**Replacement starter drive for small car engines**

**Who needs it and why**
- Starter rebuilders and parts wholesalers. When the drive wears out, they replace it whole instead of scrapping the starter.
- It slides along the armature shaft, puts its pinion into the flywheel's ring gear, cranks the engine, and lets the engine run ahead once it fires.

**Must fit (fixed by starter and engine)**
- Ring gear: 130 full-depth teeth, module 2.25, 12°, at 158.1 mm centres. Pinion: nine teeth, driving clockwise seen from its front end.
- Shaft: 12 mm e7 journal; behind it a right-hand spline, DIN 5480 W 15 x 1.25 x 10, 90 mm lead. At rest the spline ends 25 mm behind the pinion's front.
- Rigid fork: two shoes, 8 mm wide along the shaft, 30 mm apart, edges R1. At rest their front faces are 57.6 mm behind the pinion's front.
- Fork stroke up to 15 mm, ended by a stop ring on the shaft; at rest the pinion is at least 2 mm from the ring gear.

**Targets**
- Stall torque 20 N m; kickback peaks of 45 N m.
- If tooth meets tooth, the fork must still finish its stroke, with 150 N available.
- Sliding on a dirty shaft takes up to 30 N; the drive must not give way below that.
- Engine running ahead at 1,000 rpm for 3 s: drag under 0.2 N m.
- 40,000 starts without service.
- At most 52 mm across, 82 mm long and 320 g.

**Environment**
- -30 to +110 °C, clutch dust, oil mist. Greased for life.

**Business**
- 100,000 a year.
- Factory cost at most 8 euros.

## Design

**What the starter asks of the drive**

The drive has three jobs: slide, crank and let go. For cranking I size everything for 50 N m, a tenth above the kickback peak and 2.5 times the stall torque. On a 90 mm lead that torque also pushes the drive forward with up to 2π x 50 / 0.09 = 3.5 kN, against the shaft's stop ring. So the thrust path from spline to pinion must be steel throughout.

When tooth meets tooth, the pinion stops after 2 mm at the earliest, while the fork goes on to 15. Something must give by 13 mm, with less than 150 N at the end and more than 30 N at the start.

When the engine fires, 1,000 rpm at the flywheel is 1,000 x 130 / 9 = 14,400 rpm at the pinion.

**Letting the engine run ahead**

A face ratchet would clatter at that speed and wear out. A plate clutch is quiet. Inside 52 mm its plates have a mean radius of about 18 mm, so with a friction of 0.1 it needs 50 / (0.1 x 0.018) = 28 kN shared over its faces. Eight faces still need 3.5 kN of clamping, with a stack of plates and a screw to make that force. The cost aim speaks against it.

I choose rollers wedged between a round race on the pinion and ramps in a cup. The race is 25 mm, just under the teeth's 25.8, so a washer can pass over the teeth and still sit close round it.

The wedge angle is 8°. The rollers lock if friction exceeds tan 4° = 0.07, and greased steel gives about 0.1. Each of six rollers then carries 50 / (6 x 0.0125) / 0.07 = 9.5 kN. On 9.4 mm of contact that is about 3,920 MPa, just under the 4,000 usual as a static limit for hard rollers. A 6° wedge would reach 4,500. Five rollers on this race would reach 4,300; four would need a 34 mm race and a shell of about 55 mm, which is too wide.

Ahead of its roller each ramp closes 0.41 mm, for scatter, give and wear. Behind, it opens 0.26 mm to let go. Light springs of about 3 N keep the rollers in touch, so drag stays low.

**Giving way when teeth meet**

The fork is rigid, so the drive must hold the spring. One place is between race and teeth, with the pinion sliding on a spline of its own. But the tooth roots lie on 16.9 mm and the shaft is 12, which leaves 2.5 mm a side. After a 1 mm bush there is no room for a spline.

So the spring goes round a 20 mm sleeve, between the cup's back and a sliding collar. Its 2.2 mm wire and four active coils give 5 N/mm. Squeezed from 40 to 30.9 mm it presses with 46 N; after 13 mm more, with 111 N. It is then 17.9 mm long, against 15.4 solid.

The shaft's spline engages inside the same sleeve. Behind the collar, 19 mm of spline would make the drive about 93 mm long.

**The collar**

The fork pushes a flange and pulls a ring, 8.5 mm apart for the 8 mm shoes. One turned steel collar would do, but it costs bar and lathe time. Two cups drawn from 1 mm sheet and a moulded ring suit the cost aim, and the nylon ring rubs on the fork without grease. A 1.4 mm wire ring in the sleeve stops the stack. The rear cup nests over it with 0.2 mm of play, so it cannot spring out of its 0.7 mm groove while the collar rests on it.

**Teeth for the flywheel**

Nine teeth at 12° would be undercut without a profile shift. At 158.1 mm centres a shift of 0.85 just closes the backlash; thinning the teeth by 0.5 mm opens it again. The contact ratio is about 1.17. The teeth are 14.5 mm long, of which 13 mesh at most. Chamfers on the tips and trailing flanks lead them in.

**Holding the clutch together**

The pinion's 23.88 mm pilot turns in a 24 mm recess of the cup's floor. That centres it and takes the 3.5 kN on about 210 mm², or 17 MPa.

Against pulling out, two half washers lie in a groove between race and teeth. The cup's rim keeps them together, and a shell clamps them. A threaded cap with a 2.5 mm wall would add about 35 g, all that is left under the mass limit. A drawn shell, 0.8 mm thick with its rear rim rolled over the body, is lighter and cheaper.

**Materials and processes at 100,000 a year**

- **Body and pinion:** 16MnCr5, cold formed, turned and carburised to 60 HRC. The cup's pockets run straight along the axis, so a punch can form them. The spline is cut in the sleeve. The pinion's teeth are milled, because the race behind them leaves a hob no run-out. Its race, pilot and bore are ground after hardening.
- **Shell, cups and whole washer:** DC01 sheet. The shell stays soft for rolling and is zinc plated. The others get a thin hard case.
- **Half washers:** blanked from hard spring-steel strip.
- **Spring holder and shift ring:** moulded in PA6-GF30.
- **Springs and snap ring:** spring steel wire.
- **Bought:** six 6 x 10 mm rollers, and two oil-impregnated bronze bushes, 12 x 14 x 10 mm. Both are catalogue sizes, for cost.

**Order of assembly**

1. Press a bush into each end of the pinion.
2. Load the holder with springs and rollers, lower it into the cup, and grease it.
3. Twist the pinion in, in its free direction; the cone behind its pilot spreads the rollers.
4. Pass the whole washer over the teeth, then slide the half washers into the groove from both sides.
5. Fit the shell and roll its rim.
6. From the rear, slide on spring, front cup, shift ring and rear cup. Squeeze them and fit the snap ring.

**Check against the brief**

- **Size:** met, 46.5 mm across and 74.2 long (74.5 with the pinion's float), against 52 and 82.
- **Mass:** met, 285 g against 320.
- **Fit to ring gear, shaft and fork:** met. Backlash is 0.5 mm, and the flange's pushing face is 57.6 mm behind the pinion's front. The 8 mm shoes have 8.5 mm of room, and their 30 mm spacing clears the 29 mm cup. The bushes are 12 H7 for the journal, and the sleeve has the matching N 15 x 1.25 x 10 spline. The pinion's 16 mm relief ends 24.2 mm behind its front, 0.8 clear of the shaft's spline.
- **Blocked tooth:** met, 13 mm of travel with 111 N at its end.
- **No giving way below 30 N:** met, 46 N.
- **Stall and 45 N m peaks:** to be tested. The roller contact stays 2% under its limit at 50 N m, but only if all six rollers share the load equally; their shares, with the ramps' scatter, have to be worked out before release. The radius where a tooth joins the neck is estimated at 1,550 MPa at 50 N m, against about 2,150 for the case.
- **Drag under 0.2 N m:** to be tested; I estimate 0.07.
- **40,000 starts:** to be tested.
- **Heat, cold and dirt:** to be tested. Only narrow gaps keep the grease in; there is no rubber seal.
- **Cost:** not costed. The drawn shell and cups, moulded parts and catalogue rollers and bushes serve it. Milling the teeth and cutting the spline on the lathe work against it.

Weak spots that remain:

- The roller pressure has little reserve, and under the 0.7 mm case the core reaches an estimated 440 MPa of shear against 520.
- The pockets end in a nearly sharp corner at the floor. This stays open: the cup wall's stress at that notch must be calculated for 50 N m. If it is too high, the punch needs a larger radius, and the spring holder's square lower edge a bevel to clear it.
- While the pinion is blocked, the shift ring and rear cup lie loose on the sleeve.
- The mould pins under the holder's pegs shut off at only 1°, so flash there must be watched.

design.py (build123d, millimetres) builds the pieces and their assembly, and ends with product, the parts list, where each made piece names the folder of its shop programs. Its other words: bodies: what moves as one, the first standing still; joins: how the copies of a body hold; joints: a tree, each at 0 in the pose drawn; lifted: off the floor for this move; flexible: thin and springy; stops: copies that meet at the end of a range; springs: their two ends; order: each copy with the way it comes from, and how far; show: about six seconds of the product at work; set: formed after fitting; part_of: the larger machine; in_place: wound, tied or threaded where it sits; yearly: how many are made in a year; spec: the ratings, loads, sizes and flows of such a product.

FILE: design.py
"""Starter drive: a nine-tooth pinion on a roller clutch, with meshing spring and shift collar.
It stands on its rear end and drives clockwise, seen from the pinion."""
from math import acos, cos, degrees, pi, radians, sqrt, tan

from build123d import *


EDGE = 0.5  # small chamfers and fillets

# Pinion: stub teeth for a full-depth flywheel ring gear of module 2.25, with the clutch's inner race behind them
TEETH, TIP_D, FACE_WIDTH = 9, 25.8, 14.5
MODULE, PRESSURE_ANGLE, BACKLASH = 2.25, 12, 0.5
SHIFT = 0.85  # keeps the ring gear's tips on the involutes; 130 teeth run at 158.1 centres
TIP_CHAMFER_W, TIP_CHAMFER_H = 2, 1.2
SIDE_CHAMFER = 2  # at 45 degrees, on the trailing flank
SIDE_CHAMFER_FROM = 10  # inside this radius it runs out in a cone
RACE_D, RACE_L = 25, 11.2  # leaves the pinion 0.3 of end play
NECK_D, NECK_L, NECK_R = 20.5, 3.5, 1  # the groove for the half washers, and its corner behind the teeth
GAP_L, GAP_R = 15, 0.5  # the tooth gaps run on past the groove's wall and end in a radius
RELIEF_D, RELIEF_L = 16, 8  # clears the shaft's spline over the whole stroke
TOOTH_PITCH = 360 / TEETH
BASE_D = MODULE * TEETH * cos(radians(PRESSURE_ANGLE))

# Bushes: each is pressed in from its own end on a shouldered mandrel, which leaves 12 H7 for the armature's 12 e7 journal
SHAFT_D, BUSH_D, BUSH_SUNK = 12, 14, 0.7
BUSH_L, BUSH_GAP, BUSH_TIGHT, BUSH_LEAD_IN = 10, 2, 0.03, 0.25

# Drive body: sleeve and cam cup in one piece
SLEEVE_D, SLEEVE_L = 20, 40
FLOOR_T, BACK_CHAMFER = 3.8, 2.5
POCKET_DEPTH = 11.7  # leaves the rollers 0.5 of end play
POCKET_BACK, POCKET_R = 1.9, 3  # room and corner behind each spring, where the cup's wall is stressed most
LOBE_D = 35  # the lobes between the pockets key the spring holder
GUIDE_D, GUIDE_L, GUIDE_PLAY = 24, 1.8, 0.12  # this recess in the floor centres the pinion's pilot and takes its thrust
RIM_HOLE, RIM_H = 41, 1.8  # the rim seats the washers and keeps the halves together
RIM_BEVEL_W, RIM_BEVEL_H = 0.7, 1.5  # leads the shell on and clears its corner
FLOOR_Z = SLEEVE_L + FLOOR_T
THRUST_Z = FLOOR_Z - GUIDE_L
WASHER_Z = FLOOR_Z + POCKET_DEPTH
BODY_L = WASHER_Z + RIM_H

# Spline with the section DIN 5480 N 15 x 1.25 x 10 x 11H, for an armature shaft in 9a;
# on its right-hand helix, torque screws the drive into mesh
SPLINES, SPLINE_MAJOR, SPLINE_MODULE, SPLINE_ANGLE, SPLINE_SHIFT = 10, 15, 1.25, 30, 0.45
SPLINE_LEAD, SPLINE_L, SPLINE_LEAD_IN = 90, 19, 1.5
SPLINE_OVER = 0.08  # the spaces are this much over size in the middle of their tolerance
SPLINE_MINOR = SPLINE_MAJOR - 2 * SPLINE_MODULE
SPLINE_PITCH = SPLINE_LEAD / SPLINES

# Clutch: each ramp is an eccentric arc that closes anticlockwise on its roller
ROLLERS, ROLLER_D, ROLLER_L, ROLLER_EDGE = 6, 6, 10, 0.3
WEDGE = 8  # degrees between ramp and race: it locks from a friction of 0.07
RAMP_AHEAD = 11  # degrees: it closes 0.41, for 0.15 of scatter, 0.1 of give at full torque and 0.16 of wear
RAMP_BEHIND = 7  # degrees: it opens 0.26, so that the tightest pocket lets go with the cup 0.1 off centre
CASE = 0.7  # finished on race and ramps: under it, full torque shears the 39 HRC core with 440 MPa
TRACK_R = (RACE_D + ROLLER_D) / 2
ROLLER_AT = Vector(TRACK_R, 0)
RAMP_CENTRE = ROLLER_AT - ROLLER_AT.rotate(Axis.Z, WEDGE)

# Roller springs: each grips a peg of the holder and presses its roller into the wedge with 3 N
COIL_D, COIL_WIRE, COIL_TURNS = 3.7, 0.35, 5.5
COIL_FREE, COIL_L, COIL_HEADING = 9.5, 5.3, 82
COIL_BORE = COIL_D - 2 * COIL_WIRE
SEAT = Location(ROLLER_AT, COIL_HEADING) * Pos(X=-ROLLER_D / 2 - COIL_L)
COIL_AT = SEAT * Pos(Z=ROLLER_L / 2) * Rot(Y=90)

# Spring holder: a cage round the race, loaded with springs and rollers before it goes into the cup
HOLDER_T, HOLDER_HOLE, HOLDER_PLAY, DRAFT = 1.2, 25.6, 0.15, 1
GATE_FLAT = 17.8  # from the axis: this flat on the rim leaves 0.7 to the cam wall for the gate's vestige
SEAT_W, POST_H, POST_BACK, POST_IN = 5, 7.5, 2.9, 4  # the post reaches so far behind and inside its peg
CHEEK_L, CHEEK_AT, WINDOW_L, WINDOW_W = 3, 2, 2.6, 3.9
PEG_L, PEG_TIGHT, PEG_TIP_D = 2.2, 0.1, 2.2
CLUTCH_Z = FLOOR_Z + HOLDER_T
POCKETS = {n + 1: Location((0, 0, CLUTCH_Z), n * 360 / ROLLERS) for n in range(ROLLERS)}

# Heights on the pinion, from its thrust face; a cone from pilot to race spreads the rollers as it goes in
PILOT_D, RACE_LEAD_IN = GUIDE_D - GUIDE_PLAY, 1
RACE_Z = CLUTCH_Z - THRUST_Z
PILOT_L = RACE_Z - RACE_LEAD_IN
NECK_Z = RACE_Z + RACE_L
TEETH_Z = NECK_Z + NECK_L
PINION_L = TEETH_Z + FACE_WIDTH
BUSH_Z = THRUST_Z + PINION_L - BUSH_SUNK - BUSH_L

# Shell and washers
SHELL_D, SHELL_T, SHELL_R, SHELL_HOLE = 46.5, 0.8, 1.6, 31.5
WASHER_D, WASHER_T, WASHER_HOLE = RIM_HOLE - 2 * EDGE, 1, 26.5
HALF_D, HALF_T, HALF_HOLE, HALF_GAP = RIM_HOLE - 0.2, 1.5, 21.5, 0.2
HALF_TURNS = (120, 300)
CAM_D = SHELL_D - 2 * SHELL_T
LIP_Z = WASHER_Z + WASHER_T + HALF_T

# Collar: the starter's fork lies between the front cup's flange and the shift ring
CUP_D, CUP_H, CUP_T, CUP_R, FLANGE_D = 29, 9.5, 1, 1.2, 35.5
RING_D, RING_T, RING_BEVEL_W, RING_BEVEL_H = 36, 1.6, 1.3, 0.4
REAR_D, REAR_H = 31.5, 5.6
COLLAR_HOLE = SLEEVE_D + 0.25
FORK_STROKE, REST_GAP = 15, 2  # the starter's longest stroke, and its least gap from pinion to ring gear
COLLAR_TRAVEL = FORK_STROKE - REST_GAP
SNAP_WIRE, SNAP_Z, SNAP_ARC, SNAP_GROOVE_R, SNAP_PLAY = 1.4, 4.8, 340, 0.8, 0.2
SNAP_GRIP = 0.3  # the snap ring is wound this much smaller than it sits
RING_Z = SNAP_Z + SNAP_WIRE / 2 + CUP_T
CUP_Z = RING_Z + RING_T

# Meshing spring: 46 N fitted, and 111 N when the fork's stroke ends with the pinion blocked, 2.5 short of solid
SPRING_D, SPRING_WIRE, SPRING_COILS = 25, 2.2, 4
SPRING_FREE = 40
SPRING_Z = CUP_Z + CUP_T
SPRING_L = SLEEVE_L - SPRING_Z


def polar(radius, angle):
    return Vector(radius, 0).rotate(Axis.Z, angle)


def corner(sketch, x, y):
    return sketch.vertices().sort_by_distance((x, y))[0]


def ring(outer, inner, height):
    with BuildPart() as piece:
        with BuildSketch():
            Circle(outer / 2)
            Circle(inner / 2, mode=Mode.SUBTRACT)
        extrude(amount=height)
    return piece.part


def flank_angle(d, teeth=TEETH, module=MODULE, pressure_angle=PRESSURE_ANGLE, shift=SHIFT, thinned=BACKLASH):
    """Half the angle that an involute tooth takes up at diameter d."""
    at_pitch = radians(pressure_angle)
    here = acos(module * teeth * cos(at_pitch) / d)
    thickness = pi / 2 + 2 * shift * tan(at_pitch) - thinned / module
    return degrees(thickness / teeth + (tan(at_pitch) - at_pitch) - (tan(here) - here))


def spline_space(d):
    """The width along the axis of one of the spline's spaces at diameter d."""
    return SPLINE_LEAD / 180 * flank_angle(d, SPLINES, SPLINE_MODULE, SPLINE_ANGLE, SPLINE_SHIFT, -SPLINE_OVER)


def flank(tooth, side):
    """Points of an involute from base circle to tip; side -1 drives, side 1 trails."""
    diameters = [BASE_D + (TIP_D - BASE_D) * (k / 6) ** 2 for k in range(7)]
    return [polar(d / 2, tooth * TOOTH_PITCH + side * flank_angle(d)) for d in diameters]


def tooth_gap():
    """The room between two involute teeth, with a fully rounded root."""
    with BuildPart() as gap:
        with BuildSketch(Plane.XY.offset(PINION_L - GAP_L)):
            with BuildLine():
                trailing, driving = Spline(flank(0, 1)), Spline(flank(1, -1))
                TangentArc(trailing @ 0, driving @ 0, tangent=-(trailing @ 0))
                Polyline(trailing @ 1, polar(TIP_D, TOOTH_PITCH / 2), driving @ 1)
            make_face()
        extrude(amount=GAP_L)
        fillet(gap.edges().group_by(Axis.Z)[0].filter_by(GeomType.LINE, reverse=True), GAP_R)
    return gap.part


def roller_way():
    """The room that a roller sweeps along its ramp."""
    return SlotArc(CenterArc(RAMP_CENTRE, TRACK_R, WEDGE - RAMP_BEHIND, RAMP_BEHIND + RAMP_AHEAD), ROLLER_D)


def cam_section():
    """The hollow of the cam cup: pockets that each have a ramp and room for a spring, with low lobes between them."""
    way = roller_way()
    with BuildSketch() as pocket:
        add(way)
        with Locations(SEAT * Pos(-POCKET_BACK, -SEAT_W / 2 - HOLDER_PLAY)):
            RectangleRounded(POCKET_BACK + COIL_L + ROLLER_D / 2, 2 * SEAT_W, POCKET_R, align=Align.MIN)
        wall = pocket.edges().filter_by(GeomType.LINE).sort_by(Axis.X)[-1]
        fillet(wall.vertices().sort_by(Axis.Y)[-1], EDGE)
    with BuildSketch() as cam:
        Circle(LOBE_D / 2)
        with PolarLocations(0, ROLLERS):
            add(pocket.sketch)
        fillet(cam.vertices().group_by(SortBy.DISTANCE)[0], EDGE)
    return cam.sketch


def make_pinion():
    tip, pilot, race, neck, bore, relief = TIP_D / 2, PILOT_D / 2, RACE_D / 2, NECK_D / 2, BUSH_D / 2, RELIEF_D / 2
    gap = tooth_gap()
    with BuildPart() as side_chamfer:
        with BuildSketch(Plane.YZ):
            Polygon((0, -SIDE_CHAMFER), (2 * SIDE_CHAMFER, SIDE_CHAMFER), (-2 * SIDE_CHAMFER, SIDE_CHAMFER), align=None)
        extrude(amount=tip)
        Cone(0, 2 * SIDE_CHAMFER, 2 * SIDE_CHAMFER)
    with BuildPart() as pinion:
        with BuildSketch(Plane.XZ) as half:  # pilot, race, neck and gear blank
            Polygon((0, 0), (pilot, 0), (pilot, PILOT_L), (race, RACE_Z), (race, NECK_Z), (neck, NECK_Z),
                    (neck, TEETH_Z), (tip, TEETH_Z), (tip, PINION_L), (0, PINION_L), align=None)
            chamfer(corner(half, pilot, 0), EDGE)
            fillet(corner(half, neck, NECK_Z), EDGE)
            fillet(corner(half, neck, TEETH_Z), NECK_R)
        revolve()
        with PolarLocations(0, TEETH):  # teeth
            add(gap, mode=Mode.SUBTRACT)
        with BuildSketch(Plane.XZ):  # bore and tip chamfer
            Polygon((0, 0), (relief, 0), (relief, RELIEF_L), (bore, RELIEF_L + relief - bore),
                    (bore, PINION_L - EDGE), (bore + EDGE, PINION_L), (0, PINION_L), align=None)
            with Locations((tip, PINION_L)):
                Polygon((-TIP_CHAMFER_W, 0), (TIP_CHAMFER_W, -2 * TIP_CHAMFER_H), (TIP_CHAMFER_W, 0), align=None)
        revolve(mode=Mode.SUBTRACT)
        with PolarLocations(0, TEETH), Locations((SIDE_CHAMFER_FROM, SIDE_CHAMFER, PINION_L)):
            add(side_chamfer.part, mode=Mode.SUBTRACT)
    return pinion.part


def make_bush():
    with BuildPart() as bush:
        add(ring(BUSH_D + BUSH_TIGHT, SHAFT_D, BUSH_L))
        chamfer(bush.edges().filter_by(GeomType.CIRCLE), BUSH_LEAD_IN)
    return bush.part


def make_drive_body():
    minor, relief, sleeve, guide, rim, cup = (d / 2 for d in (SPLINE_MINOR, RELIEF_D, SLEEVE_D, GUIDE_D, RIM_HOLE, CAM_D))
    cam = cam_section()
    with BuildPart() as spline_groove:
        with BuildLine():
            Helix(SPLINE_LEAD, SPLINE_L + 2 * SPLINE_PITCH, SPLINE_MAJOR / 2, center=(0, 0, -SPLINE_PITCH))
        with BuildSketch(Plane.XZ.shift_origin((0, 0, -SPLINE_PITCH))):
            with BuildLine():
                side = ThreePointArc([(d / 2, spline_space(d) / 2) for d in (SHAFT_D, SPLINE_MAJOR - SPLINE_MODULE, SPLINE_MAJOR)])
                for end in (side @ 0, side @ 1):
                    Line(end, (end.X, -end.Y))
                mirror(side, Plane.XZ)
            make_face()
        sweep(is_frenet=True)
    with BuildPart() as body:
        with BuildSketch(Plane.XZ) as half:
            Polygon((minor, 0), (sleeve, 0), (sleeve, SLEEVE_L), (cup, SLEEVE_L), (cup, BODY_L - RIM_BEVEL_H),
                    (cup - RIM_BEVEL_W, BODY_L), (rim, BODY_L), (rim, WASHER_Z), (guide, WASHER_Z), (guide, THRUST_Z),
                    (relief, THRUST_Z), (relief, SPLINE_L + relief - minor), (minor, SPLINE_L), align=None)
            chamfer(corner(half, minor, 0), SPLINE_LEAD_IN)
            chamfer(corner(half, sleeve, 0), EDGE)
            chamfer(corner(half, cup, SLEEVE_L), BACK_CHAMFER)
            fillet([corner(half, sleeve, SLEEVE_L), corner(half, rim, WASHER_Z), corner(half, guide, THRUST_Z)], EDGE)
            with Locations((sleeve - SNAP_WIRE / 2 + SNAP_GROOVE_R, SNAP_Z)):
                Circle(SNAP_GROOVE_R, mode=Mode.SUBTRACT)
        revolve()
        with BuildSketch(Plane.XY.offset(FLOOR_Z)):
            add(cam)
        extrude(amount=POCKET_DEPTH, mode=Mode.SUBTRACT)  # without the punch's radius at the floor
        with PolarLocations(0, SPLINES):
            add(spline_groove.part, mode=Mode.SUBTRACT)
    return body.part


def make_roller():
    with BuildPart() as roller:
        with BuildSketch():
            Circle(ROLLER_D / 2)
        extrude(amount=ROLLER_L)
        fillet(roller.edges().filter_by(GeomType.CIRCLE), ROLLER_EDGE)
    return roller.part


def make_roller_spring():
    return ring(COIL_D, COIL_BORE, COIL_L)


def peg_windows():
    """Room for the mould's pins that form the undersides of the holder's pegs."""
    sunk = (WINDOW_L - PEG_L) / 2
    with BuildPart() as windows:
        with BuildSketch(), PolarLocations(0, ROLLERS), Locations(SEAT * Pos(-sunk, CHEEK_AT + sunk)):
            Rectangle(WINDOW_L, WINDOW_W, align=(Align.MIN, Align.MAX))
        extrude(amount=HOLDER_T + ROLLER_L / 2, taper=DRAFT)
    return windows.part


def make_spring_holder():
    # Each post has a peg for its spring, a cheek that keeps the spring off the race,
    # and a hollow back into which the spring before it presses its roller until the race is in
    cam, way, windows, grip = cam_section(), roller_way(), peg_windows(), (COIL_BORE + PEG_TIGHT) / 2
    with BuildSketch() as floor:
        add(cam)
        offset(amount=-HOLDER_PLAY)
        split(bisect_by=Plane.YZ.offset(GATE_FLAT), keep=Keep.BOTTOM)
        Circle(HOLDER_HOLE / 2, mode=Mode.SUBTRACT)
    with BuildPart() as peg:
        with BuildSketch(Plane.XZ):
            Polygon((0, -EDGE), (grip, -EDGE), (grip, 2 * COIL_WIRE), (PEG_TIP_D / 2, PEG_L), (0, PEG_L), align=None)
        revolve()
    with BuildPart() as post:
        with BuildSketch(Plane.XY.offset(HOLDER_T)):
            with Locations(SEAT):
                Polygon((-POST_BACK, -SEAT_W), (0, -SEAT_W), (0, CHEEK_AT), (CHEEK_L, CHEEK_AT), (CHEEK_L, POST_IN),
                        (-POST_BACK, POST_IN), align=None)
            add(floor.sketch, mode=Mode.INTERSECT)
            add(way, rotation=-360 / ROLLERS, mode=Mode.SUBTRACT)
        extrude(amount=POST_H, taper=DRAFT / 2)
    with BuildPart() as holder:
        extrude(floor.sketch, HOLDER_T)
        with PolarLocations(0, ROLLERS):
            add(post.part)
        add(windows, mode=Mode.SUBTRACT)
        with PolarLocations(0, ROLLERS), Locations(Pos(Z=HOLDER_T) * COIL_AT):
            add(peg.part)
    return holder.part


def make_whole_washer():
    return ring(WASHER_D, WASHER_HOLE, WASHER_T)


def make_half_washer():
    with BuildPart() as half:
        with BuildSketch() as flat:
            Circle(HALF_D / 2)
            Circle(HALF_HOLE / 2, mode=Mode.SUBTRACT)
            split(bisect_by=Plane.YZ.offset(HALF_GAP / 2))
            fillet(flat.vertices(), HALF_T / 2)
        extrude(amount=HALF_T)
    return half.part


def make_shell():
    # The lip clamps the washers. The soft wall is pushed onto the body, and its rim rolled over the back chamfer
    inside, outside, lip, slant = CAM_D / 2, SHELL_D / 2, LIP_Z - SLEEVE_L, SHELL_T / sqrt(2)
    with BuildPart() as shell:
        with BuildSketch(Plane.XZ) as wall:
            Polygon((SHELL_HOLE / 2, lip), (inside, lip), (inside, BACK_CHAMFER), (inside - BACK_CHAMFER, 0),
                    (inside - BACK_CHAMFER + slant, -slant), (outside, BACK_CHAMFER + SHELL_T - 2 * slant),
                    (outside, lip + SHELL_T), (SHELL_HOLE / 2, lip + SHELL_T), align=None)
            fillet(corner(wall, inside, lip), SHELL_R)
            fillet(corner(wall, outside, lip + SHELL_T), SHELL_R + SHELL_T)
            fillet(corner(wall, outside, BACK_CHAMFER), SHELL_T)
        revolve()
    return shell.part


def make_meshing_spring():
    return ring(SPRING_D, SPRING_D - 2 * SPRING_WIRE, SPRING_L)


def make_front_cup():
    outside, inside, flange = CUP_D / 2, CUP_D / 2 - CUP_T, FLANGE_D / 2
    with BuildPart() as cup:
        with BuildSketch(Plane.XZ) as wall:
            Polygon((0, 0), (outside, 0), (outside, CUP_H - CUP_T), (flange, CUP_H - CUP_T),
                    (flange, CUP_H), (inside, CUP_H), (inside, CUP_T), (0, CUP_T), align=None)
            fillet([corner(wall, inside, CUP_T), corner(wall, outside, CUP_H - CUP_T)], CUP_R)
            fillet([corner(wall, outside, 0), corner(wall, inside, CUP_H)], CUP_R + CUP_T)
        revolve()
        Hole(COLLAR_HOLE / 2)
    return cup.part


def make_shift_ring():
    with BuildPart() as shift_ring:
        with BuildSketch(Plane.XZ):
            Polygon((0, 0), (RING_D / 2, 0), (RING_D / 2, RING_T - RING_BEVEL_H),
                    (RING_D / 2 - RING_BEVEL_W, RING_T), (0, RING_T), align=None)
        revolve()
        Hole(COLLAR_HOLE / 2)
    return shift_ring.part


def make_rear_cup():
    # Rim and raised centre carry the shift ring; the centre nests over the snap ring and keeps it shut
    nest, outside, floor = (SLEEVE_D + SNAP_WIRE) / 2 + SNAP_PLAY, REAR_D / 2, CUP_T - REAR_H
    with BuildPart() as cup:
        with BuildSketch(Plane.XZ) as wall:
            Polygon((0, -CUP_T), (nest, -CUP_T), (nest, -REAR_H), (outside, -REAR_H), (outside, 0),
                    (outside - CUP_T, 0), (outside - CUP_T, floor), (nest + CUP_T, floor), (nest + CUP_T, 0),
                    (0, 0), align=None)
            fillet([corner(wall, nest + CUP_T, floor), corner(wall, outside - CUP_T, floor)], CUP_R)
            fillet([corner(wall, nest, -REAR_H), corner(wall, outside, -REAR_H)], CUP_R + CUP_T)
            fillet(corner(wall, nest, -CUP_T), SNAP_WIRE / 2)
            fillet(corner(wall, nest + CUP_T, 0), SNAP_WIRE / 2 + CUP_T)
        revolve()
        Hole(COLLAR_HOLE / 2)
    return cup.part


def make_snap_ring():
    with BuildPart() as snap_ring:
        with BuildSketch(Plane.XZ), Locations((SLEEVE_D / 2, 0)):
            Circle(SNAP_WIRE / 2)
        revolve(revolution_arc=SNAP_ARC)
    return snap_ring.part


if __name__ == "__main__":
    bush, roller, roller_spring, half_washer = make_bush(), make_roller(), make_roller_spring(), make_half_washer()
    assembly = Compound(children=[
        Location() * make_drive_body(),  # Drive body-1
        Location((0, 0, THRUST_Z), 2) * make_pinion(),  # Pinion-1
        *[Location((0, 0, z)) * bush for z in (BUSH_Z - BUSH_GAP - BUSH_L, BUSH_Z)],  # Bush
        *[pocket * Location(ROLLER_AT) * roller for pocket in POCKETS.values()],  # Roller
        *[pocket * COIL_AT * roller_spring for pocket in POCKETS.values()],  # Roller spring
        Location((0, 0, FLOOR_Z)) * make_spring_holder(),  # Spring holder-1
        Location((0, 0, WASHER_Z)) * make_whole_washer(),  # Whole washer-1
        *[Location((0, 0, LIP_Z - HALF_T), turn) * half_washer for turn in HALF_TURNS],  # Half washer
        Location((0, 0, SLEEVE_L)) * make_shell(),  # Shell-1
        Location((0, 0, SPRING_Z), -40) * make_meshing_spring(),  # Meshing spring-1
        Location((0, 0, CUP_Z)) * make_front_cup(),  # Front cup-1
        Location((0, 0, RING_Z)) * make_shift_ring(),  # Shift ring-1
        Location((0, 0, RING_Z)) * make_rear_cup(),  # Rear cup-1
        Location((0, 0, SNAP_Z)) * make_snap_ring(),  # Snap ring-1
    ])

FRONT, REAR = [0, 0, 1], [0, 0, -1]
FORK_FORCE, TORQUE = 150, 50  # N from the solenoid; N m, 2.5 times the stall torque of a 1.4 kW starter
CASE_STEEL = "case-hardening steel 16MnCr5"

product = {
    "name": "Starter drive",
    "yearly": 100000,
    "part_of": "starter motor",
    "pieces": {  # the clutch also holds 1.5 g of grease
        "Drive body": {"folder": "drive_body", "material": CASE_STEEL, "finish": "#707070 steel"},
        "Pinion": {"folder": "pinion", "material": CASE_STEEL, "finish": "blackened steel"},
        "Bush": {"bought": "sintered bronze bush 12 x 14 x 10, sized and oil-impregnated",
                 "material": "sintered bronze", "finish": "#4a3f30 bronze"},
        "Roller": {"bought": "cylindrical roller 6 x 10, hardened to 60 HRC and ground",
                   "material": "bearing steel 100Cr6", "finish": "steel"},
        "Roller spring": {"folder": "roller_spring", "material": "spring steel", "finish": "steel"},
        "Spring holder": {"folder": "spring_holder", "material": "PA6-GF30", "finish": "black plastic"},
        "Whole washer": {"folder": "whole_washer", "material": "steel DC01", "finish": "steel"},
        "Half washer": {"folder": "half_washer", "material": "spring steel", "finish": "dark grey steel"},
        "Shell": {"folder": "shell", "material": "steel DC01", "finish": "zinc steel", "set": True},
        "Meshing spring": {"folder": "meshing_spring", "material": "spring steel", "finish": "blackened steel"},
        "Front cup": {"folder": "front_cup", "material": "steel DC01", "finish": "blackened steel"},
        "Shift ring": {"folder": "shift_ring", "material": "PA6-GF30", "finish": "#626262 plastic"},
        "Rear cup": {"folder": "rear_cup", "material": "steel DC01", "finish": "blackened steel"},
        "Snap ring": {"folder": "snap_ring", "material": "spring steel", "finish": "blackened steel", "flexible": True},
    },

    "bodies": {
        # only the spring keeps these three together, and they turn with the drive unless the fork holds them
        "collar": ["Front cup-1", "Shift ring-1", "Rear cup-1"],
        "drive": ["Drive body-1", "Whole washer-1", "Half washer-1", "Half washer-2", "Shell-1", "Meshing spring-1",
                  "Snap ring-1", "Spring holder-1", *[f"Roller spring-{n}" for n in POCKETS]],
        "pinion": ["Pinion-1", "Bush-1", "Bush-2"],
        **{f"roller {n}": [f"Roller-{n}"] for n in POCKETS},
    },
    "joins": [["Bush-1", "Pinion-1", "press"], ["Bush-2", "Pinion-1", "press"], ["Shell-1", "Drive body-1", "crimp"],
              *[[f"Roller spring-{n}", "Spring holder-1", "press"] for n in POCKETS]],
    "joints": [
        {"name": "sleeve", "type": "turn-slide", "on": "collar", "moves": "drive", "at": [0, 0, CUP_Z], "axis": REAR,
         "range": [0, COLLAR_TRAVEL], "lifted": True},
        # free clockwise only: the other way the rollers wedge, and the body drives the pinion
        {"name": "overrun", "type": "hinge", "on": "drive", "moves": "pinion", "at": [0, 0, CLUTCH_Z], "axis": REAR},
        # each roller also spins, and under torque it rolls on past 0 as the steel gives
        *[{"name": f"release {n}", "type": "hinge", "on": "drive", "moves": f"roller {n}",
           "at": (pocket * Pos(RAMP_CENTRE)).position, "axis": REAR, "range": [0, RAMP_BEHIND]}
          for n, pocket in POCKETS.items()],
    ],
    "stops": [
        {"joint": "sleeve.slide", "at": 0, "between": ["Snap ring-1", "Rear cup-1"]},
        *[{"joint": f"release {n}", "at": 0, "between": [f"Roller-{n}", "Pinion-1"]} for n in POCKETS],
        *[{"joint": f"release {n}", "at": RAMP_BEHIND, "between": [f"Roller-{n}", "Drive body-1"]} for n in POCKETS],
    ],
    "springs": [
        {"copy": "Meshing spring-1", "from": ["collar", [0, 0, SPRING_Z]], "to": ["drive", [0, 0, SLEEVE_L]]},
        *[{"copy": f"Roller spring-{n}", "from": ["drive", (pocket * COIL_AT).position],
           "to": [f"roller {n}", (pocket * COIL_AT * Pos(Z=COIL_L)).position]} for n, pocket in POCKETS.items()],
    ],
    "order": [
        {"put": ["Drive body-1"]},
        {"group": "loaded holder", "steps": [
            {"put": ["Spring holder-1"]},
            *[{"put": [f"Roller spring-{n}"], "path": [Plane(pocket * COIL_AT).z_dir * (PEG_L + EDGE), [0, 0, 10]]}
              for n, pocket in POCKETS.items()],
            # each roller comes in from the side, and pushes its spring back
            *[{"put": [f"Roller-{n}"], "from": Plane(pocket).x_dir, "travel": 12} for n, pocket in POCKETS.items()]]},
        {"put": ["@loaded holder"], "from": FRONT, "travel": 35},
        {"group": "bushed pinion", "steps": [
            {"put": ["Pinion-1"]},
            {"put": ["Bush-1"], "from": REAR, "travel": 25},
            {"put": ["Bush-2"], "from": FRONT, "travel": 20}]},
        {"put": ["@bushed pinion"], "from": FRONT, "travel": 70},  # twisted clockwise into the rollers
        {"put": ["Whole washer-1"], "from": FRONT, "travel": 135},
        *[{"put": [f"Half washer-{n}"], "path": [[0, 0, RIM_H - WASHER_T + 0.1], polar(25, turn)]}
          for n, turn in enumerate(HALF_TURNS, 1)],
        {"put": ["Shell-1"], "from": FRONT, "travel": 170},
        {"put": ["Meshing spring-1"], "from": REAR, "travel": 45},
        {"put": ["Front cup-1"], "from": REAR, "travel": 65},
        {"put": ["Shift ring-1"], "from": REAR, "travel": 75},
        {"put": ["Rear cup-1"], "from": REAR, "travel": 85},
        {"put": ["Snap ring-1"], "in_place": "opened"},  # sprung over the sleeve while the collar is held forward
    ],
    "show": [
        {"move": {"sleeve.slide": COLLAR_TRAVEL}, "seconds": 1},  # tooth meets tooth, and the spring gives
        {"move": {"sleeve.turn": TOOTH_PITCH / 2}, "seconds": 0.5},
        {"move": {"sleeve.slide": 0}, "seconds": 0.4},  # the pinion snaps into mesh
        {"move": {"sleeve.turn": 360}, "seconds": 2, "steady": True},  # cranking, with the clutch locked
        {"move": {"overrun": TOOTH_PITCH, **{f"release {n}": RAMP_BEHIND for n in POCKETS}}, "seconds": 0.2},
        {"move": {"overrun": 600}, "seconds": 1.8, "steady": True},  # the engine runs ahead
        {"move": {f"release {n}": 0 for n in POCKETS}, "seconds": 0.2},
    ],
    "spec": {
        "size": [SHELL_D, SHELL_D, THRUST_Z + PINION_L],
        "grams": 285,
        "work": [{"drive": "sleeve.slide", "by": "motor", "out": "sleeve.slide", "travel": COLLAR_TRAVEL, "rated": FORK_FORCE}],
        "loads": [{"joint": "sleeve.slide", "newtons": FORK_FORCE}, {"joint": "overrun", "newton_metres": TORQUE}],
    },
}
